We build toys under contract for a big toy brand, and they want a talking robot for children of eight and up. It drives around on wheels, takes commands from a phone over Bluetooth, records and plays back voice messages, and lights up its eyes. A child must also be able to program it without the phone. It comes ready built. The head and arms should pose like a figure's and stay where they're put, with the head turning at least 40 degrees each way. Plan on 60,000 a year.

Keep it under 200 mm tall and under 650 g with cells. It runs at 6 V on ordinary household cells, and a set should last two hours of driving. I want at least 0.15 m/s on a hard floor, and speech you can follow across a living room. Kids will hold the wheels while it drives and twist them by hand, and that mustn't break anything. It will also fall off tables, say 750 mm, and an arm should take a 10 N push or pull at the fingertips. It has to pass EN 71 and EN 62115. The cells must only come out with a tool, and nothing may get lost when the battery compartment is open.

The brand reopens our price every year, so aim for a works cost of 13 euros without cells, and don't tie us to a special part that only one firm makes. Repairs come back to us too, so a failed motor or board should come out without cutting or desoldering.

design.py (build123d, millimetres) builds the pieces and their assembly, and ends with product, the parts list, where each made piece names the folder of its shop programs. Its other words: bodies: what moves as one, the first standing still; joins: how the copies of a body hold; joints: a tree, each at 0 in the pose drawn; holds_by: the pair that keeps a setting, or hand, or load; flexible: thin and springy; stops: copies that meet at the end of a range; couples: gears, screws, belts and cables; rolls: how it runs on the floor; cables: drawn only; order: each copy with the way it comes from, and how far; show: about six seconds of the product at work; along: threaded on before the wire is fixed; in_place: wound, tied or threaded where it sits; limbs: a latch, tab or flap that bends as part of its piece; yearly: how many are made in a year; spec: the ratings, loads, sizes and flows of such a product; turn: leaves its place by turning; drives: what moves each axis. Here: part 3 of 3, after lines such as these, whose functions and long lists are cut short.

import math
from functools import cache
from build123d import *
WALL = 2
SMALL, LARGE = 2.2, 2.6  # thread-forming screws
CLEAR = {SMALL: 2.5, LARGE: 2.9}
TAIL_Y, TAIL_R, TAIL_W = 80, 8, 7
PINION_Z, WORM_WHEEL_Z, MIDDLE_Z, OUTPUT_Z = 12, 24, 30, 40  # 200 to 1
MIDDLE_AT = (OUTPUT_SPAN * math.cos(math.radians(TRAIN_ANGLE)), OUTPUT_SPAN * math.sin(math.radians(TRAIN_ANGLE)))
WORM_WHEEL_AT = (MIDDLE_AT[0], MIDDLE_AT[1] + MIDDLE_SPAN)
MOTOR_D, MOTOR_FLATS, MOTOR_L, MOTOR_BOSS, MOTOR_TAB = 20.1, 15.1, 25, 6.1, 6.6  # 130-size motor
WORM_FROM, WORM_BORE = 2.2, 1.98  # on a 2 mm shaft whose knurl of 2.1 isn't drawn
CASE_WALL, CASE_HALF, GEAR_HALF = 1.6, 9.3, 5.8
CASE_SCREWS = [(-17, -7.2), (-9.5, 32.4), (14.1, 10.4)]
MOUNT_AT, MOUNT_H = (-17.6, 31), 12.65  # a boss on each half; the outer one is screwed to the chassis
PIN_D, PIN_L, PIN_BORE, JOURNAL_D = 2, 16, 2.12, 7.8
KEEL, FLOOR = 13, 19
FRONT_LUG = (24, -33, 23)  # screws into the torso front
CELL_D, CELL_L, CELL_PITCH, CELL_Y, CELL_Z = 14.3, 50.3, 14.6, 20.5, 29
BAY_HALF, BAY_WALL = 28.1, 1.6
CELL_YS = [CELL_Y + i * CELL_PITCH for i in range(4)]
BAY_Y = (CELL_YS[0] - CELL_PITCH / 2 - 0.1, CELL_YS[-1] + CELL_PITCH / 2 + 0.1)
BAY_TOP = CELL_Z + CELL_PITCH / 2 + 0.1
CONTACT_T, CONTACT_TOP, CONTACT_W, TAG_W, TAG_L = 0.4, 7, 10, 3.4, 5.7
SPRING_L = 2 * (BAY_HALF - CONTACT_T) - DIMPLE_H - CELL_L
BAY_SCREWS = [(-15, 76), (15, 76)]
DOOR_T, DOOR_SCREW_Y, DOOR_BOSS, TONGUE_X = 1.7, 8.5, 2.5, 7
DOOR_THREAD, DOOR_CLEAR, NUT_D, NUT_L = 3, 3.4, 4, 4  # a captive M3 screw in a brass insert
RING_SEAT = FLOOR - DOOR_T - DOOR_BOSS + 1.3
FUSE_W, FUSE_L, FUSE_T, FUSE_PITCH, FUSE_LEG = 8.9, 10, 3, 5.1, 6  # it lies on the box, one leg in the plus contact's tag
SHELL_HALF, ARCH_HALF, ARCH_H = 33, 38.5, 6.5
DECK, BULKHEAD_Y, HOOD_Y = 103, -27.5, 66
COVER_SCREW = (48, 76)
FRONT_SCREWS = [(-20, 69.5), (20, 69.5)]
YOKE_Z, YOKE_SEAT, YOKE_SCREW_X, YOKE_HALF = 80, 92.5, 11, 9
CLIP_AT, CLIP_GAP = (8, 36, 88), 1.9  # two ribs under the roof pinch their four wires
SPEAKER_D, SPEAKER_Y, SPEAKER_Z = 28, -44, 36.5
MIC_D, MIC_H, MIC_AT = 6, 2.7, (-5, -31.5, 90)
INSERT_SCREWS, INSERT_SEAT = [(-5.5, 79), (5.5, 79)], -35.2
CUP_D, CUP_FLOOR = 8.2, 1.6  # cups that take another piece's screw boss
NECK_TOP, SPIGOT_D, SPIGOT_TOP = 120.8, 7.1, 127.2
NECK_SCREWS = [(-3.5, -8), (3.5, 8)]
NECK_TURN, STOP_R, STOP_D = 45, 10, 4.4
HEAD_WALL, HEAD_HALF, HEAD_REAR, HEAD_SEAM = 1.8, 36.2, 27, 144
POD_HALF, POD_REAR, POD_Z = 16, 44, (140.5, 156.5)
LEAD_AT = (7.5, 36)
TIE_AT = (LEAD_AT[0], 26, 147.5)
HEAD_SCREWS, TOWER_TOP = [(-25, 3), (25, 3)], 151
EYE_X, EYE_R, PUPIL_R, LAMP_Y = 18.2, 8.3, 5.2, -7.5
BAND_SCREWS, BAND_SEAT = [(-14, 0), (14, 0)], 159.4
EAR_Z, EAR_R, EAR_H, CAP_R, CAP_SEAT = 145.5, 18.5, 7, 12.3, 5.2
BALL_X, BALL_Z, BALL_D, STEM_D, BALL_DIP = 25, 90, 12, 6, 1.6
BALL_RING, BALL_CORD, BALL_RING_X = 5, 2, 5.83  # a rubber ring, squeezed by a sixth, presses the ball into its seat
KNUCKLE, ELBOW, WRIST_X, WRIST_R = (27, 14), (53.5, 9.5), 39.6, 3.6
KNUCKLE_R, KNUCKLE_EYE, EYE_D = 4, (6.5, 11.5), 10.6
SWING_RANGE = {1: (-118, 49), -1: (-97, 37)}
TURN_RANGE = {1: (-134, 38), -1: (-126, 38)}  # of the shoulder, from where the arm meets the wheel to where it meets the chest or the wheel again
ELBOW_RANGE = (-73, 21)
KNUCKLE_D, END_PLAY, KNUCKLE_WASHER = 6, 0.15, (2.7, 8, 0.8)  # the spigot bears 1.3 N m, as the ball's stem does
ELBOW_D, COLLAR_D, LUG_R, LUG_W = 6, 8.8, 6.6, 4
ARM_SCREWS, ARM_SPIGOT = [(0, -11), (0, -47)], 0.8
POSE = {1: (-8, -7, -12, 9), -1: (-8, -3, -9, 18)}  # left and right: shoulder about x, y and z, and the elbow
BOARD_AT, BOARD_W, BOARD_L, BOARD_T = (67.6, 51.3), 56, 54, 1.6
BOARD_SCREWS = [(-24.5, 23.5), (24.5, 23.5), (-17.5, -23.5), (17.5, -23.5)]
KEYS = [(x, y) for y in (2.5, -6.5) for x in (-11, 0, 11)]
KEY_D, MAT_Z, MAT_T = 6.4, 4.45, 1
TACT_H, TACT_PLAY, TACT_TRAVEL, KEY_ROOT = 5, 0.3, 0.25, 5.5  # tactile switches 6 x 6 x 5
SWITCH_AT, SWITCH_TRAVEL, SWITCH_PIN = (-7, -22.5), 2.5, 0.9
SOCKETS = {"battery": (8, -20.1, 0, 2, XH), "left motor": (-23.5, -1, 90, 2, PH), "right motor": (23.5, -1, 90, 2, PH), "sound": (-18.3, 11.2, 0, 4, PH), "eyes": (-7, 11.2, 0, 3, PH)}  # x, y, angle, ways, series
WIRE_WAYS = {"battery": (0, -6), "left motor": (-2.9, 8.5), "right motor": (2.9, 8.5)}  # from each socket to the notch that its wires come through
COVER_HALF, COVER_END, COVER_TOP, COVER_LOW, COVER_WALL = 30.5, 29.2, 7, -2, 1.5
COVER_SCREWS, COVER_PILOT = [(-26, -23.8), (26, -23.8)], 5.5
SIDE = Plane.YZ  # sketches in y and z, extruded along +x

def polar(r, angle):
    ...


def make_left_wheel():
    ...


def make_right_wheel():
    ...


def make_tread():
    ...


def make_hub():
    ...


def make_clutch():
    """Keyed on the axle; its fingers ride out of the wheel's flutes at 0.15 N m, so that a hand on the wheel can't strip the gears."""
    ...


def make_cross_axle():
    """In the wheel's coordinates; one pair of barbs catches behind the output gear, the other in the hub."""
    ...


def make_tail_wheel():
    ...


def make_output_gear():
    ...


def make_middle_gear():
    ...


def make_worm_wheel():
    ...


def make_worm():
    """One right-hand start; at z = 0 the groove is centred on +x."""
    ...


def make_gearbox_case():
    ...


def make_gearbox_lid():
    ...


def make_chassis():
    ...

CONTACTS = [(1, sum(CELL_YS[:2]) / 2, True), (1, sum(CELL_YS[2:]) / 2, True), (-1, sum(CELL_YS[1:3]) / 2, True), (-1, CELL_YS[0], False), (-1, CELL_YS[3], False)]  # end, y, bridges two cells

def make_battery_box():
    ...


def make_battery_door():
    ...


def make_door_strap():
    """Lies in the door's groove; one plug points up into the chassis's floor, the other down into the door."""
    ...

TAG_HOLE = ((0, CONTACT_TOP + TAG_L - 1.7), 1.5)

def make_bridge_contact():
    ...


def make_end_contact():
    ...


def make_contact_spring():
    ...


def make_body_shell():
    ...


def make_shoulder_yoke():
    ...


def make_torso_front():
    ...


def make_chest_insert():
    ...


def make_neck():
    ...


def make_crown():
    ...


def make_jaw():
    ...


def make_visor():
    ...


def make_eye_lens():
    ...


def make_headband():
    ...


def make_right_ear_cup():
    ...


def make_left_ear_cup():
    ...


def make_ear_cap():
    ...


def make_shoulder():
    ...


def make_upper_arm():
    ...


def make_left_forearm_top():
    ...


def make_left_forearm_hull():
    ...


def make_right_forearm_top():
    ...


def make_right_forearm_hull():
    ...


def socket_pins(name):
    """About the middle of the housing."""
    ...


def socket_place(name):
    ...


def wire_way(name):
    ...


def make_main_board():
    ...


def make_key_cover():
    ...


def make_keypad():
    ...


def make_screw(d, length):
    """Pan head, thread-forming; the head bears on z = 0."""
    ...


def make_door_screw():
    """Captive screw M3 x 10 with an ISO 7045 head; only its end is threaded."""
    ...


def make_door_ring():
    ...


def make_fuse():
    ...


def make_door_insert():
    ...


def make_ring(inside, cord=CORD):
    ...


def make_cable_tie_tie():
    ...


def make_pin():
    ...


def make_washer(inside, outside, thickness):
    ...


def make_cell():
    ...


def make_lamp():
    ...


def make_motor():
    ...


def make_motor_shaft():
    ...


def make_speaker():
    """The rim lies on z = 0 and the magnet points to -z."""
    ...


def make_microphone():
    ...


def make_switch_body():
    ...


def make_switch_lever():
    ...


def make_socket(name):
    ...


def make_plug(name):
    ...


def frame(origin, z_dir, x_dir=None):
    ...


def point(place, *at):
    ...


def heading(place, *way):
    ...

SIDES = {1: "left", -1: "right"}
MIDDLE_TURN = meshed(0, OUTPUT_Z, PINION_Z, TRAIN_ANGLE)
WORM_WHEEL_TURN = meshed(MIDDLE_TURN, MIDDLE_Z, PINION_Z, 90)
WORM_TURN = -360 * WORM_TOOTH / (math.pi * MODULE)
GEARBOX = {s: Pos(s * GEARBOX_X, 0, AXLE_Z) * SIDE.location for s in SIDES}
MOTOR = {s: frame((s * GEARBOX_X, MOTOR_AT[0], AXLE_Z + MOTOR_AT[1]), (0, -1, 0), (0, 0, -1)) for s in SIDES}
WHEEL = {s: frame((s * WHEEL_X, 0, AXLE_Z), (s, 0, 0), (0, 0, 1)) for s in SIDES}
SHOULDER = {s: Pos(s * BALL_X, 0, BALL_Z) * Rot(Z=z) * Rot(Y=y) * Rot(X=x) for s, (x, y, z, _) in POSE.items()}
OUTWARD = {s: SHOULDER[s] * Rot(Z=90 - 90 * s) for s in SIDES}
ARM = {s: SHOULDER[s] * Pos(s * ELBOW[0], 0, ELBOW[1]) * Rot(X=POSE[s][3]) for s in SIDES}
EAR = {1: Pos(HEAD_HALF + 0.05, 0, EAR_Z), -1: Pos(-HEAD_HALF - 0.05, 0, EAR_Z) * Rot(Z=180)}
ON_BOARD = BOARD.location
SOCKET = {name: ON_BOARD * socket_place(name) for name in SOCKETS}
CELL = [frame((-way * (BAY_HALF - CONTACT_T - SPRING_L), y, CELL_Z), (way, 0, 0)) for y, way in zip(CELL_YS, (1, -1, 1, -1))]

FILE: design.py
CONTACT = [frame((end * BAY_HALF, y, CELL_Z), (-end, 0, 0), (0, -end, 0)) for end, y, _ in CONTACTS]
FUSE = Location((FUSE_LEG - 1 - BAY_HALF, CELL_YS[3] - FUSE_PITCH / 2, BAY_TOP + BAY_WALL + FUSE_T / 2 + 0.02), -90)
SPEAKER = frame((0, SPEAKER_Y, SPEAKER_Z), (0, -1, 0), (1, 0, 0))
MICROPHONE = frame((MIC_AT[0], MIC_AT[1] + MIC_H, MIC_AT[2]), (0, -1, 0), (1, 0, 0))
LAMP = {s: frame((s * EYE_X, LAMP_Y + 1, HEAD_SEAM), (0, -1, 0), (s, 0, 0)) for s in SIDES}
UP, DOWN, AHEAD, BEHIND = [0, 0, 1], [0, 0, -1], [0, -1, 0], [0, 1, 0]

if __name__ == "__main__":
    small_screw, large_screw, knuckle_ring = make_screw(SMALL, 6.5), make_screw(LARGE, 8), make_ring(KNUCKLE_D)
    case, lid, motor, shaft, worm = make_gearbox_case(), make_gearbox_lid(), make_motor(), make_motor_shaft(), make_worm()
    worm_wheel, middle_gear, output_gear = make_worm_wheel(), make_middle_gear(), make_output_gear()
    long_screw, pin, axle, hub, tread, cap = make_screw(SMALL, 16), make_pin(), make_cross_axle(), make_hub(), make_tread(), make_ear_cap()
    cell, spring, bridge, end_contact = make_cell(), make_contact_spring(), make_bridge_contact(), make_end_contact()
    shoulder, upper_arm, washer, knuckle_screw = make_shoulder(), make_upper_arm(), make_washer(*KNUCKLE_WASHER), make_screw(SMALL, 9.5)
    socket, plug, lamp, clutch, ball_ring, elbow_ring = make_socket("left motor"), make_plug("left motor"), make_lamp(), make_clutch(), make_ring(BALL_RING, BALL_CORD), make_ring(ELBOW_D)
    assembly = Compound(children=[
        Location() * make_chassis(),  # Chassis-1
        Location() * make_body_shell(),  # Body shell-1
        Location() * make_torso_front(),  # Torso front-1
        Location() * make_chest_insert(),  # Chest insert-1

        Location() * make_shoulder_yoke(),  # Shoulder yoke-1
        Location() * make_neck(),  # Neck-1
        Location() * make_jaw(),  # Jaw-1
        Location() * make_crown(),  # Crown-1
        Location() * make_visor(),  # Visor-1
        Location() * make_eye_lens(),  # Eye lens-1
        *[LAMP[s] * lamp for s in SIDES],  # Eye lamp
        Location() * make_headband(),  # Headband-1
        EAR[1] * make_left_ear_cup(),  # Left ear cup-1
        EAR[-1] * make_right_ear_cup(),  # Right ear cup-1
        *[EAR[s] * SIDE.offset(CAP_SEAT).location * cap for s in SIDES],  # Ear cap
        *[frame((*at, BAND_SEAT - CUP_FLOOR), DOWN) * small_screw for at in BAND_SCREWS],  # Band screw
        *[frame((x, INSERT_SEAT + CUP_FLOOR, z), BEHIND) * small_screw for x, z in INSERT_SCREWS],  # Chest screw
        Pos(*TIE_AT) * make_cable_tie_tie(),  # Cable tie-1
        Pos(0, 0, SPIGOT_TOP - 1.2) * make_ring(7),  # Neck ring-1
        Pos(0, 0, SPIGOT_TOP) * make_washer(CLEAR[LARGE], 11, 0.8),  # Neck washer-1
        Pos(0, 0, SPIGOT_TOP + 0.8) * large_screw,  # Pivot screw-1
        *[frame((*at, TOWER_TOP - WALL), DOWN) * large_screw for at in HEAD_SCREWS],  # Head screw
        *[frame((*at, DECK - WALL), DOWN) * large_screw for at in NECK_SCREWS],  # Neck screw
        *[frame((s * YOKE_SCREW_X, 0, YOKE_SEAT - WALL), DOWN) * large_screw for s in SIDES],  # Yoke screw
        *[frame((x, BULKHEAD_Y + WALL + 0.35, z), BEHIND) * large_screw for x, z in FRONT_SCREWS],  # Front screw
        *[frame((s * FRONT_LUG[0], FRONT_LUG[1], FRONT_LUG[2] - WALL), DOWN) * small_screw for s in SIDES],  # Belly screw
        *[frame((s * (SHELL_HALF - 0.18), *COVER_SCREW), (s, 0, 0)) * large_screw for s in SIDES],  # Side screw
        *[OUTWARD[s] * shoulder for s in SIDES],  # Shoulder
        *[OUTWARD[s] * upper_arm for s in SIDES],  # Upper arm
        *[OUTWARD[s] * Pos(KNUCKLE[0], 0, KNUCKLE_EYE[1] - 0.9) * knuckle_ring for s in SIDES],  # Knuckle ring
        *[OUTWARD[s] * frame((KNUCKLE[0], 0, KNUCKLE_EYE[0] - END_PLAY), DOWN) * washer for s in SIDES],  # Knuckle washer
        *[OUTWARD[s] * frame((KNUCKLE[0], 0, KNUCKLE_EYE[0] - END_PLAY - KNUCKLE_WASHER[2]), DOWN) * knuckle_screw for s in SIDES],  # Knuckle screw
        *[frame((s * (BALL_X - BALL_RING_X), 0, BALL_Z), (1, 0, 0)) * ball_ring for s in SIDES],  # Shoulder ring
        ARM[1] * make_left_forearm_top(),  # Left forearm top-1
        ARM[1] * make_left_forearm_hull(),  # Left forearm hull-1
        ARM[-1] * make_right_forearm_top(),  # Right forearm top-1
        ARM[-1] * make_right_forearm_hull(),  # Right forearm hull-1
        *[ARM[s] * frame((s * 0.9, 0, 0), (1, 0, 0)) * elbow_ring for s in SIDES],  # Elbow ring
        *[ARM[s] * frame((*at, -ARM_SPIGOT - CUP_FLOOR), DOWN) * small_screw for s in SIDES for at in ARM_SCREWS],  # Arm screw
        *[GEARBOX[s] * case for s in SIDES],  # Gearbox case
        *[GEARBOX[s] * lid for s in SIDES],  # Gearbox lid
        *[GEARBOX[s] * Pos(*at, CASE_HALF) * long_screw for s in SIDES for at in CASE_SCREWS],  # Gearbox screw
        *[GEARBOX[s] * Pos(*at, -PIN_L / 2) * pin for s in SIDES for at in (MIDDLE_AT, WORM_WHEEL_AT)],  # Gear pin
        *[GEARBOX[s] * frame((*MOUNT_AT, s * (MOUNT_H + WALL + 0.06)), (0, 0, s)) * small_screw for s in SIDES],  # Mount screw
        *[MOTOR[s] * motor for s in SIDES],  # Motor
        *[MOTOR[s] * shaft for s in SIDES],  # Motor shaft
        *[MOTOR[s] * Location((0, 0, WORM_FROM), WORM_TURN) * worm for s in SIDES],  # Worm
        *[GEARBOX[s] * Location((*WORM_WHEEL_AT, 0), WORM_WHEEL_TURN) * worm_wheel for s in SIDES],  # Worm wheel
        *[GEARBOX[s] * Location((*MIDDLE_AT, 0), MIDDLE_TURN) * middle_gear for s in SIDES],  # Middle gear
        *[GEARBOX[s] * output_gear for s in SIDES],  # Output gear
        *[WHEEL[s] * axle for s in SIDES],  # Cross axle
        *[WHEEL[s] * clutch for s in SIDES],  # Clutch
        *[WHEEL[s] * hub for s in SIDES],  # Hub
        WHEEL[1] * make_left_wheel(),  # Left wheel-1
        WHEEL[-1] * make_right_wheel(),  # Right wheel-1
        *[WHEEL[s] * tread for s in SIDES],  # Tread
        frame((0, TAIL_Y, TAIL_R), (1, 0, 0)) * make_tail_wheel(),  # Tail wheel-1
        frame((-PIN_L / 2, TAIL_Y, TAIL_R), (1, 0, 0)) * pin,  # Tail pin-1
        Location() * make_battery_box(),  # Battery box-1
        Location() * make_battery_door(),  # Battery door-1
        Location() * make_door_strap(),  # Door strap-1
        *[place * bridge for place in CONTACT[:3]],  # Bridge contact
        *[place * end_contact for place in CONTACT[3:]],  # End contact
        *[place * Pos(0, 0, -SPRING_L) * spring for place in CELL],  # Contact spring
        FUSE * make_fuse(),  # Battery fuse-1
        *[place * cell for place in CELL],  # Cell
        *[frame((*at, FLOOR), DOWN) * large_screw for at in BAY_SCREWS],  # Box screw
        frame((0, DOOR_SCREW_Y, FLOOR - DOOR_T - DOOR_BOSS), DOWN) * make_door_screw(),  # Door screw-1
        Pos(0, DOOR_SCREW_Y, RING_SEAT) * make_door_ring(),  # Door ring-1
        frame((0, DOOR_SCREW_Y, FLOOR + WALL), DOWN) * make_door_insert(),  # Door insert-1
        ON_BOARD * Pos(0, 0, -BOARD_T) * make_main_board(),  # Main board-1
        ON_BOARD * make_key_cover(),  # Key cover-1
        ON_BOARD * make_keypad(),  # Keypad-1
        *[ON_BOARD * frame((*at, -BOARD_T), DOWN) * small_screw for at in BOARD_SCREWS],  # Board screw
        *[ON_BOARD * Pos(*at, COVER_LOW + 1.6) * small_screw for at in COVER_SCREWS],  # Cover screw
        ON_BOARD * Pos(*SWITCH_AT) * make_switch_body(),  # Switch body-1
        ON_BOARD * Pos(*SWITCH_AT) * make_switch_lever(),  # Switch lever-1
        *[SOCKET[f"{side} motor"] * socket for side in SIDES.values()],  # Socket
        *[SOCKET[f"{side} motor"] * plug for side in SIDES.values()],  # Plug
        SOCKET["battery"] * make_socket("battery"),  # Battery socket-1
        SOCKET["battery"] * make_plug("battery"),  # Battery plug-1
        SOCKET["sound"] * make_socket("sound"),  # Sound socket-1
        SOCKET["sound"] * make_plug("sound"),  # Sound plug-1
        SOCKET["eyes"] * make_socket("eyes"),  # Eye socket-1
        SOCKET["eyes"] * make_plug("eyes"),  # Eye plug-1
        SPEAKER * make_speaker(),  # Speaker-1
        MICROPHONE * make_microphone(),  # Microphone-1
    ])


# ---------------------------------------------------------------- product
def moulded(finish, *names, material="ABS"):
    return {name: {"folder": name.lower().replace(" ", "_"), "material": material, "finish": finish} for name in names}


def copies(name, *numbers):
    return [f"{name}-{n}" for n in numbers]


def put(way, travel, *names):
    return {"put": list(names), "from": way, "travel": travel}


def lead(colour, start, *stops):
    """A 1 mm wire from (body, point, direction) through further points, each on the body named before it."""
    body, run = start[0], [start]
    for stop in stops:
        if isinstance(stop, str):
            body = stop
        else:
            run.append((body, *stop) if len(stop) == 2 else (body, stop, None))
    through = [[on, list(at), list(way or (Vector(*run[i + 1][1]) - Vector(*run[i - 1][1])).normalized())] for i, (on, at, way) in enumerate(run)]
    return {"d": 1, "finish": f"{colour} plastic", "through": through}


def from_plug(name, way_number):
    """The start of a wire: out of its plug, over in a loop and down through the cover."""
    pin, mouth = socket_pins(name)[way_number], SOCKETS[name][4]["mated"]
    dx, dy = polar(pin[0], SOCKETS[name][2])
    out, start = heading(ON_BOARD, 0, 0, 1), point(socket_place(name), *pin, 0)[:2]
    first = ("body", point(ON_BOARD, *start, mouth), out)
    if name not in WIRE_WAYS:
        return [first]
    end, down = (wire_way(name)[0] + dx, wire_way(name)[1] + dy), [-v for v in out]
    top = point(ON_BOARD, (start[0] + end[0]) / 2, (start[1] + end[1]) / 2, mouth + math.dist(start, end) / 2)
    return [first, top, (point(ON_BOARD, *end, mouth), down), (point(ON_BOARD, *end, -BOARD_T), down)]


def sound_lead(colour, way_number, *end):
    """In under the hood, through the clip and between the yoke's towers."""
    x = point(SOCKET["sound"], *socket_pins("sound")[way_number], 0)[0]
    dx, dz = 0.5 - way_number // 2, 0.5 - way_number % 2
    clipped = (CLIP_AT[0] + dx * (CLIP_GAP - 1), CLIP_AT[1], CLIP_AT[2] + dz)
    return lead(colour, *from_plug("sound", way_number), (x, 66.6, 70.4), (x - 1, 61, 75.2), (x - 3, 54.5, 79.3), (clipped, (0, -0.9, 0.4)), (3.5 * dx + 1, 10, 90 + dz), *end)


def eye_lead(colour, way_number, *end):
    dx = -socket_pins("eyes")[way_number][0]
    x = LEAD_AT[0] + dx * 1.2
    across_tie, up_tie = polar(0.6, -30 + 120 * way_number)
    tied = (TIE_AT[0] + across_tie, TIE_AT[1], TIE_AT[2] + up_tie)
    return lead(colour, *from_plug("eyes", way_number), (x, 72, 76), (x, 67, 93), "head", (x, 51, 120), ((x, LEAD_AT[1], POD_Z[0]), UP), (tied, AHEAD), *end)


def gearbox_steps(s, n):
    out = [1, 0, 0]
    return [{"group": f"{SIDES[s]} motor", "steps": [{"put": [f"Motor-{n}", f"Motor shaft-{n}"]}, put(AHEAD, 12, f"Worm-{n}")]},
            {"group": f"{SIDES[s]} gearbox", "steps": [
                {"put": [f"Gearbox case-{n}"]}, put(out, 20, *copies("Gear pin", 2 * n - 1, 2 * n)), put(out, 22, f"Output gear-{n}"), put(out, 20, f"Worm wheel-{n}"),
                put(out, 20, f"Middle gear-{n}"), {"put": [f"@{SIDES[s]} motor"], "path": [[0, 0, 0.01], [20, 0, 0]]}, put(out, 20, f"Gearbox lid-{n}"), put(out, 20, *copies("Gearbox screw", *range(3 * n - 2, 3 * n + 1)))]}]


def arm_steps(s, n):
    name, up, down = SIDES[s].title(), heading(ARM[s], 0, 0, 1), heading(SHOULDER[s], 0, 0, -1)
    return {"group": f"{SIDES[s]} arm", "steps": [
        {"put": [f"Upper arm-{n}"]}, put(down, 8, f"Knuckle ring-{n}"), put(down, 10, f"Shoulder-{n}"), put(down, 8, f"Knuckle washer-{n}"), put(down, 14, f"Knuckle screw-{n}"),
        put(heading(ARM[s], s, 0, 0), 8, f"Elbow ring-{n}"), put([-v for v in up], 25, f"{name} forearm hull-1"),
        put(up, 20, f"{name} forearm top-1"), put([-v for v in up], 25, *copies("Arm screw", 2 * n - 1, 2 * n))]}


WHITE, GREY, BLUE = "#ecebf1 plastic", "#858b99 plastic", "#0a62a6 plastic"
NUMBERS = {1: 1, -1: 2}  # which copy each side takes
MATED = {"Socket-1": "Plug-1", "Socket-2": "Plug-2", **{f"{name} socket-1": f"{name} plug-1" for name in ("Battery", "Sound", "Eye")}}
OFF_BOARD = heading(ON_BOARD, 0, 0, 1)
UNDER_BOARD = heading(ON_BOARD, 0, 0, -1)
MOTOR_NAME, SWITCH_NAME = "small brushed DC motor 130, 6 V, 12500 rpm, knurled shaft", "slide switch SPDT, 11.6 x 4, 2.5 mm travel, lever 4"

product = {
    "name": "Programmable talking wheeled robot kit",
    "yearly": 60000,
    "pieces": {
        **moulded(WHITE, "Chassis", "Body shell", "Torso front", "Crown", "Jaw", "Key cover", "Battery box", "Battery door"),
        **moulded(GREY, "Chest insert", "Neck", "Shoulder yoke", "Left forearm top", "Left forearm hull", "Right forearm top", "Right forearm hull", "Left wheel", "Right wheel"),
        **moulded(BLUE, "Headband", "Right ear cup", "Hub"),
        **moulded(BLUE, "Left ear cup", material="PC"),
        **moulded(BLUE, "Shoulder", "Upper arm", "Cross axle", material="acetal (POM)"),
        **moulded("#2b2b33 plastic", "Ear cap"),
        **moulded("#0d0d10 plastic", "Visor", material="PC"),
        **moulded("#3fd23a plastic", "Eye lens", material="PC"),
        **moulded("#0a62a6 rubber", "Tread", "Door strap", material="TPE"),
        **moulded("#0a62a6 rubber", "Keypad", material="silicone"),
        **moulded("white plastic", "Gearbox case", "Gearbox lid", "Worm", "Middle gear", material="acetal (POM)"),
        **moulded("#e8e2cc plastic", "Worm wheel", "Output gear", material="PA6"),
        **moulded("#2b2b33 plastic", "Clutch", "Tail wheel", material="acetal (POM)"),
        **moulded("nickel", "Bridge contact", "End contact", material="brass C260"),
        **moulded("nickel", "Contact spring", material="spring steel"),
        **moulded("green", "Main board", material="FR4"),
        **{name: {"bought": "TAPPING 2.6x8"} for name in ("Pivot screw", "Head screw", "Neck screw", "Yoke screw", "Front screw", "Box screw")},
        **{name: {"bought": "TAPPING 2.2x6.5"} for name in ("Belly screw", "Arm screw", "Board screw", "Cover screw", "Band screw", "Chest screw", "Mount screw")},
        "Side screw": {"bought": "TAPPING 2.6x8", "finish": "blackened steel"},
        "Door screw": {"bought": "captive pan head screw M3 x 10, waist 2.3, thread 4 long", "material": "steel", "finish": "zinc steel", "grams": 0.7,
                       "threads": [{"male": True, "d": DOOR_THREAD, "pitch": 0.5, "from": [0, 0, NUT_L - 10], "to": [0, 0, -10]}]},
        "Door insert": {"bought": "INSERT M3x4"},
        "Door ring": {"bought": "DIN6799 2.3"},
        "Battery fuse": {"bought": "resettable fuse, radial PTC, holds 1.35 A, trips at 2.7 A, 16 V", "material": "HDPE", "finish": "#d9a521 plastic", "grams": 0.4},
        "Gearbox screw": {"bought": "TAPPING 2.2x16"},
        "Gear pin": {"bought": "ISO2338 2x16"},
        "Tail pin": {"bought": "toy axle 2 x 16, knurled at one end", "material": "steel", "finish": "steel", "grams": 0.39},  # the knurl isn't drawn
        "Shoulder ring": {"bought": "ORING 5x2"},
        "Knuckle ring": {"bought": "ORING 6x1.5"},
        "Elbow ring": {"bought": "ORING 6x1.5"},
        "Cable tie": {"bought": "cable tie 2.5 x 100, nylon, 80 N", "material": "pa66", "finish": "natural white nylon", "grams": 0.3, "flexible": True},
        "Knuckle screw": {"bought": "TAPPING 2.2x9.5"},
        "Knuckle washer": {"bought": "large washer DIN 9021, 2.7 x 8 x 0.8", "material": "steel", "finish": "zinc steel", "grams": 0.28},
        "Neck ring": {"bought": "ORING 7x1.5"},
        "Neck washer": {"bought": "large washer 2.9 x 11 x 0.8", "material": "steel", "finish": "zinc steel", "grams": 0.55},
        "Cell": {"bought": "CELL AA", "grams": 23},
        "Eye lamp": {"bought": "LED 5", "finish": "green"},
        "Motor": {"bought": MOTOR_NAME, "material": "steel", "finish": "zinc steel", "grams": 16.6},
        "Motor shaft": {"bought": MOTOR_NAME, "material": "steel", "finish": "steel", "grams": 0.27},
        "Speaker": {"bought": "film-cone toy speaker, 28 mm, 8 ohm, 0.5 W", "material": "zinc steel", "finish": "black", "grams": 5.5},
        "Microphone": {"bought": "electret microphone, 6 mm, with solder pads", "material": "aluminium", "finish": "aluminium", "grams": 0.25},
        "Switch body": {"bought": SWITCH_NAME, "material": "zinc steel", "finish": "zinc steel", "grams": 0.51},
        "Switch lever": {"bought": SWITCH_NAME, "material": "pom", "finish": "black plastic", "grams": 0.04},
        **{name: {"bought": f"JST PH {kind}, 2.0 pitch, 2 A", "material": "PA6", "finish": "white plastic", "grams": 0.15}
           for name, kind in (("Socket", "board socket, 2 ways"), ("Plug", "crimp plug, 2 ways"), ("Eye socket", "board socket, 3 ways"), ("Eye plug", "crimp plug, 3 ways"),
                              ("Sound socket", "board socket, 4 ways"), ("Sound plug", "crimp plug, 4 ways"))},
        **{name: {"bought": f"JST XH {kind}, 2 ways, 2.5 pitch, 3 A", "material": "PA6", "finish": "white plastic", "grams": 0.25} for name, kind in (("Battery socket", "board socket"), ("Battery plug", "crimp plug"))},
    },
    "bodies": {
        "body": ["Chassis-1"],
        "head": ["Jaw-1", "Crown-1", "Visor-1", "Eye lens-1", "Headband-1", "Left ear cup-1", "Right ear cup-1", *copies("Eye lamp", 1, 2), *copies("Ear cap", 1, 2), *copies("Head screw", 1, 2), *copies("Band screw", 1, 2), "Cable tie-1"],
        "tail wheel": ["Tail wheel-1"],
        "switch": ["Switch lever-1"],
        **{f"{side} {body}": members for s, side in SIDES.items() for n, name in [(NUMBERS[s], side.title())] for body, members in {
            "wheel": [f"{name} wheel-1", f"Tread-{n}", f"Hub-{n}", f"Clutch-{n}", f"Cross axle-{n}", f"Output gear-{n}"],
            "middle gear": [f"Middle gear-{n}"],
            "worm wheel": [f"Worm wheel-{n}"],
            "rotor": [f"Motor shaft-{n}", f"Worm-{n}"],
            "shoulder": [f"Shoulder-{n}"],
            "upper arm": [f"{piece}-{n}" for piece in ("Upper arm", "Knuckle ring", "Knuckle washer", "Knuckle screw", "Elbow ring")],
            "forearm": [f"{name} forearm top-1", f"{name} forearm hull-1", *copies("Arm screw", 2 * n - 1, 2 * n)]}.items()},
    },
    "joins": [
        ["Microphone-1", "Torso front-1", "glue"], ["Speaker-1", "Torso front-1", "glue"],
        ["Door insert-1", "Battery box-1", "press"],  # it is knurled and set in hot
        ["Tail pin-1", "Chassis-1", "press"], ["Keypad-1", "Key cover-1", "press"],
        ["Body shell-1", "Chassis-1", "snap"], ["Door ring-1", "Door screw-1", "snap"],
        ["Door strap-1", "Battery door-1", "snap"], ["Door strap-1", "Chassis-1", "snap"],
        ["Switch body-1", "Main board-1", "solder"], ["Battery fuse-1", "End contact-2", "solder"],
        *[join for socket, plug in MATED.items() for join in ([socket, "Main board-1", "solder"], [plug, socket, "press"])],
        *[[plate, "Battery box-1", "snap"] for plate in [*copies("Bridge contact", 1, 2, 3), *copies("End contact", 1, 2)]],
        *[[f"Contact spring-{n}", plate, "solder"] for n, plate in enumerate(("End contact-1", "Bridge contact-1", "Bridge contact-3", "Bridge contact-2"), 1)],
        *[join for s, n in NUMBERS.items() for name in [SIDES[s].title()] for join in (
            [f"Ear cap-{n}", "Crown-1", "snap"], [f"Worm-{n}", f"Motor shaft-{n}", "press"],
            [f"Cross axle-{n}", f"Output gear-{n}", "snap"], [f"Hub-{n}", f"Cross axle-{n}", "snap"], [f"Tread-{n}", f"{name} wheel-1", "press"])],
    ],
    "joints": [
        {"name": "neck", "type": "hinge", "on": "body", "moves": "head", "at": [0, 0, NECK_TOP], "axis": UP, "range": [-NECK_TURN, NECK_TURN], "holds_by": ["Neck ring-1", "Jaw-1"]},
        {"name": "tail wheel", "type": "hinge", "on": "body", "moves": "tail wheel", "at": [0, TAIL_Y, TAIL_R], "axis": [1, 0, 0]},
        {"name": "switch", "type": "slide", "on": "body", "moves": "switch", "at": point(ON_BOARD, *SWITCH_AT, 5), "axis": heading(ON_BOARD, 1, 0, 0), "range": [0, SWITCH_TRAVEL]},
        *[joint for s, side in SIDES.items() for n, name in [(NUMBERS[s], side.title())] for joint in (
            {"name": f"{side} wheel", "type": "hinge", "on": "body", "moves": f"{side} wheel", "at": point(WHEEL[s], 0, 0, 0), "axis": [1, 0, 0]},
            {"name": f"{side} middle gear", "type": "hinge", "on": "body", "moves": f"{side} middle gear", "at": point(GEARBOX[s], *MIDDLE_AT, 0), "axis": [1, 0, 0]},
            {"name": f"{side} worm wheel", "type": "hinge", "on": "body", "moves": f"{side} worm wheel", "at": point(GEARBOX[s], *WORM_WHEEL_AT, 0), "axis": [1, 0, 0]},
            {"name": f"{side} rotor", "type": "hinge", "on": "body", "moves": f"{side} rotor", "at": point(MOTOR[s], 0, 0, 0), "axis": AHEAD},
            {"name": f"{side} shoulder", "type": "ball", "on": "body", "moves": f"{side} shoulder", "at": point(SHOULDER[s], 0, 0, 0), "axis": heading(SHOULDER[s], 1, 0, 0),
             "range": {"turn": list(TURN_RANGE[s]), "tilt": [-12, 12], "lean": [-12, 12]}, "holds_by": [f"Shoulder ring-{n}", f"Shoulder-{n}"]},
            {"name": f"{side} swing", "type": "hinge", "on": f"{side} shoulder", "moves": f"{side} upper arm", "at": point(OUTWARD[s], KNUCKLE[0], 0, KNUCKLE[1]), "axis": heading(SHOULDER[s], 0, 0, -s),
             "range": list(SWING_RANGE[s]), "holds_by": [f"Knuckle ring-{n}", f"Shoulder-{n}"]},
            {"name": f"{side} elbow", "type": "hinge", "on": f"{side} upper arm", "moves": f"{side} forearm", "at": point(ARM[s], 0, 0, 0), "axis": heading(ARM[s], 1, 0, 0),
             "range": [ELBOW_RANGE[0] - POSE[s][3], ELBOW_RANGE[1] - POSE[s][3]], "holds_by": [f"Elbow ring-{n}", f"{name} forearm hull-1"]})],
    ],
    "stops": [
        *[{"joint": "neck", "at": way * NECK_TURN, "between": ["Jaw-1", "Neck-1"]} for way in (1, -1)],
        *[{"joint": f"{side} swing", "at": end, "between": [f"{side.title()} forearm {half}-1", shell]}
          for s, side in SIDES.items() for end, half, shell in zip(SWING_RANGE[s], ("hull", "hull" if s > 0 else "top"), ("Body shell-1", "Torso front-1"))],
        *[{"joint": f"{side} elbow", "at": end - POSE[s][3], "between": [f"Upper arm-{NUMBERS[s]}", f"{side.title()} forearm {half}-1"]} for s, side in SIDES.items() for end, half in zip(ELBOW_RANGE, ("top", "hull"))],
    ],
    "limbs": [{"name": f"key {n}", "of": "Keypad-1", "box": [[x - KEY_ROOT, y - 3.4, 0], [x + KEY_ROOT - 0.3, y + 3.4, 10]], "at": [x - KEY_ROOT, y, MAT_Z], "axis": [0, 1, 0],
               "range": [0, round(math.degrees((TACT_PLAY + TACT_TRAVEL) / KEY_ROOT), 1)]} for n, (x, y) in enumerate(KEYS, 1)],
    "couples": [couple for s, side in SIDES.items() for n in [NUMBERS[s]] for couple in (
        {"follows": f"{side} middle gear", "drive": f"{side} wheel", "ratio": -OUTPUT_Z / PINION_Z, "between": [f"Middle gear-{n}", f"Output gear-{n}"]},
        {"follows": f"{side} worm wheel", "drive": f"{side} middle gear", "ratio": -MIDDLE_Z / PINION_Z, "between": [f"Worm wheel-{n}", f"Middle gear-{n}"]},
        {"follows": f"{side} rotor", "drive": f"{side} worm wheel", "ratio": -WORM_WHEEL_Z, "between": [f"Worm-{n}", f"Worm wheel-{n}"]})],
    # 0.75 mN m running, through 200 to 1 at 33% when greased (friction 0.12); the clutch slips at 2.3 mN m, before the motor's stall at 3.6.
    # The bridge's PWM inputs ramp every start and stop over 0.3 s, and a reversal over twice that: 0.7 m/s2, where the tail would lift at 2.
    "drives": [{"joint": f"{side} wheel", "by": [f"Motor-{NUMBERS[s]}", f"Motor shaft-{NUMBERS[s]}"], "rated": 0.05, "peak": 0.15, "speed": 330, "brake": False} for s, side in SIDES.items()],
    "rolls": {"along": AHEAD, "wheels": [["left wheel", "Tread-1"], ["right wheel", "Tread-2"], ["tail wheel", "Tail wheel-1"]]},
    # Supply: four AA cells, 6 V, through a 1.35 A resettable fuse at the plus contact, then by J1 through two MOSFETs, which the slide switch works; they cut everything, and block reversed cells.
    # 6 V rail: the TB6612 bridge, 1.2 A a channel, for motors that take 0.3 A running, 0.6 A with the clutch slipping and 1 A at the start;
    # J2 leads to the left motor and J3 to the right, each through a 0.5 A resettable fuse.
    # 3.3 V rail, 0.4 A, from an LP38693, which holds it down to 3.6 V in: radio module, flash memory, the PAM8302 amplifier (J4.1 and 2, speaker),
    # the microphone stage behind its own filter (J4.3 and 4) and the two eye lamps (J5: left, common return, right; 11 mA each).
    "cables": [
        lead("red", *from_plug("battery", 0), point(ON_BOARD, 10, -20, -4.6), point(ON_BOARD, 14, -8, -5), (-23, 61, 46.5), (point(FUSE, FUSE_PITCH / 2, -4, 0.25), DOWN)),
        lead("black", *from_plug("battery", 1), point(ON_BOARD, 12, -20, -4.6), point(ON_BOARD, 12, -4, -5), (-16, 36, 42), (point(CONTACT[3], *TAG_HOLE[0], CONTACT_T), [-1, 0, 0])),
        *[lead(colour, *from_plug(f"{side} motor", k), (s * 24, 44, 58 + 3 * tab), (point(MOTOR[s], -tab * MOTOR_TAB, 0, -MOTOR_L - 3), AHEAD))
          for s, side in SIDES.items() for k, (colour, tab) in enumerate((("red", -1), ("black", 1)))],
        *[sound_lead(colour, k, (3 - 1.5 * k, -20, 90), (2.5 - 1.5 * k, -27.6, 88), (1.5 - 2 * k, -30, 80), (1.3 - 2.6 * k, -32, 55), (1.3 - 2.6 * k, -34.5, 33), (point(SPEAKER, 1.3 - 2.6 * k, -8.9, -3.9), AHEAD)) for k, colour in enumerate(("red", "black"))],
        *[sound_lead(colour, 2 + k, (MIC_AT[0] + 1.5 - 2.2 * k, -16, MIC_AT[2]), (point(MICROPHONE, 1.1 - 2.2 * k, 0, -0.2), AHEAD)) for k, colour in enumerate(("black", "red"))],
        # the lamps' wires pay out of the head as it turns, until their tie stops at the slot
        eye_lead("red", 0, (11, 20, 138), (16, 15, 133.5), (19.3, 9, 141), (point(LAMP[1], 1.25, 0, -4), AHEAD)),
        eye_lead("black", 1, (9, 20, 138), (13, 14, 133), (16.5, 8, 141), (point(LAMP[1], -1.25, 0, -4), AHEAD)),
        eye_lead("red", 2, (2, 20, 139), (-10, 16, 133), (-18.8, 9, 141), (point(LAMP[-1], 1.25, 0, -4), AHEAD)),
        lead("black", ("head", point(LAMP[1], -1.25, 0, -4), BEHIND), (0, 7, HEAD_SEAM - 2), (point(LAMP[-1], -1.25, 0, -4), AHEAD)),
    ],
    "order": [
        *[step for s, n in NUMBERS.items() for step in gearbox_steps(s, n)],
        *[{"group": f"contact {n}", "steps": [{"put": [plate]}, put(heading(CELL[n - 1], 0, 0, 1), 8, f"Contact spring-{n}")]} for n, plate in enumerate(("End contact-1", "Bridge contact-1", "Bridge contact-3", "Bridge contact-2"), 1)],
        {"group": "battery box", "steps": [{"put": ["Battery box-1"]}, put(DOWN, 8, "Door insert-1"), *[put(DOWN, 22, f"@contact {n}") for n in range(1, 5)], put(DOWN, 24, "End contact-2"), put([1, 0, 0], 8, "Battery fuse-1")]},
        {"group": "board", "steps": [{"put": ["Main board-1"]}, put(OFF_BOARD, 10, "Switch body-1", "Switch lever-1"), put(OFF_BOARD, 10, *MATED)]},
        {"group": "key cover", "steps": [{"put": ["Key cover-1"]}, put(UNDER_BOARD, 15, "Keypad-1"), put(UNDER_BOARD, 15, "@board"), put(UNDER_BOARD, 10, *copies("Board screw", 1, 2, 3, 4))]},
        {"group": "eyes", "steps": [{"put": ["Eye lens-1"]}, put(BEHIND, 12, *copies("Eye lamp", 1, 2)), put(AHEAD, 12, "Visor-1")]},
        {"group": "crown", "steps": [{"put": ["Crown-1"]}, put(UP, 15, "Headband-1"), put(DOWN, 25, *copies("Band screw", 1, 2))]},
        {"group": "head", "steps": [
            {"put": ["Neck-1"]}, put(UP, 15, "Jaw-1"), put(UP, 25, "Neck ring-1"), put(UP, 25, "Neck washer-1"), put(UP, 30, "Pivot screw-1"), put(UP, 25, "@eyes"), {"put": ["Cable tie-1"], "in_place": "tied"}, put(UP, 25, "@crown"),
            put(DOWN, 35, *copies("Head screw", 1, 2)), put([1, 0, 0], 35, "Left ear cup-1"), put([-1, 0, 0], 10, "Right ear cup-1"), put([1, 0, 0], 14, "Ear cap-1"), put([-1, 0, 0], 14, "Ear cap-2")]},
        {"group": "front", "steps": [{"put": ["Torso front-1"]}, put(BEHIND, 20, "Speaker-1", "Microphone-1"), put(AHEAD, 60, "Chest insert-1"), put(BEHIND, 15, *copies("Chest screw", 1, 2))]},
        *[arm_steps(s, n) for s, n in NUMBERS.items()],
        {"group": "upper body", "steps": [
            {"put": ["Body shell-1"]}, put(AHEAD, 60, "@front"), put(BEHIND, 15, *copies("Front screw", 1, 2)), put(UP, 25, "@head"), put(DOWN, 60, *copies("Neck screw", 1, 2)),
            *[{"put": [f"@{side} arm"], "path": [[0, 0, -BALL_DIP], [s * 20, 0, 0]]} for s, side in SIDES.items()],
            put(DOWN, 50, *copies("Shoulder ring", 1, 2)), put(DOWN, 50, "Shoulder yoke-1"), put(DOWN, 40, *copies("Yoke screw", 1, 2))]},
        *[{"group": f"{side} wheel", "steps": [{"put": [f"{side.title()} wheel-1"]}, put([-s, 0, 0], 25, f"Tread-{NUMBERS[s]}"), put([-s, 0, 0], 20, f"Clutch-{NUMBERS[s]}")]} for s, side in SIDES.items()],
        {"group": "door", "steps": [{"put": ["Battery door-1"]}, put(UP, 15, "Door strap-1"), put(DOWN, 15, "Door screw-1"), {"put": ["Door ring-1"], "path": [[0, 0, FLOOR - RING_SEAT + 0.3], [-6, 0, 0]]}]},
        {"put": ["Chassis-1"]},
        put(DOWN, 20, "Tail wheel-1"), put([1, 0, 0], 20, "Tail pin-1"),
        put(UP, 65, "@battery box"), put(DOWN, 15, *copies("Box screw", 1, 2)),
        put(UP, 60, "@left gearbox"), put(UP, 60, "@right gearbox"), put([1, 0, 0], 10, "Mount screw-1"), put([-1, 0, 0], 10, "Mount screw-2"),
        put(OFF_BOARD, 20, "@key cover"), put(OFF_BOARD, 15, *copies("Cover screw", 1, 2)), put(OFF_BOARD, 10, *copies("Plug", 1, 2), "Battery plug-1"),
        put(UP, 70, "@upper body"), put(DOWN, 20, *copies("Belly screw", 1, 2)), put([1, 0, 0], 12, "Side screw-1"), put([-1, 0, 0], 12, "Side screw-2"), put(OFF_BOARD, 10, "Sound plug-1", "Eye plug-1"),
        *[step for s, side in SIDES.items() for step in (put([s, 0, 0], 30, f"Cross axle-{NUMBERS[s]}"), put([s, 0, 0], 25, f"@{side} wheel"), put([s, 0, 0], 25, f"Hub-{NUMBERS[s]}"))],
        put(DOWN, 30, *copies("Cell", 1, 2, 3, 4)), {"put": ["@door"], "turn": {"at": [0, BAY_Y[1], FLOOR + WALL], "axis": [1, 0, 0], "angle": 7}, "path": [[0, -2, 0], [0, 0, -20]]},
    ],
    "show": [
        {"move": {"switch": SWITCH_TRAVEL}, "seconds": 0.3},
        {"light": True, "seconds": 0.4},
        {"move": {"roll": 240}, "seconds": 1.6},
        {"move": {"neck": 40, "right shoulder.turn": -70, "left elbow": -60, "right swing": -25}, "seconds": 1},
        {"move": {"neck": -40, "right shoulder.turn": 0, "right elbow": -60, "right swing": 30, "left elbow": 0, "left shoulder.turn": -70, "left swing": -30}, "seconds": 1.2},
        {"move": {"neck": 0, "right elbow": 0, "right swing": 0, "left shoulder.turn": 0, "left swing": 0, "roll": 0}, "seconds": 1.6},
    ],
    "spec": {"size": [None, None, 180], "grams": 550, "volts": 6},
}
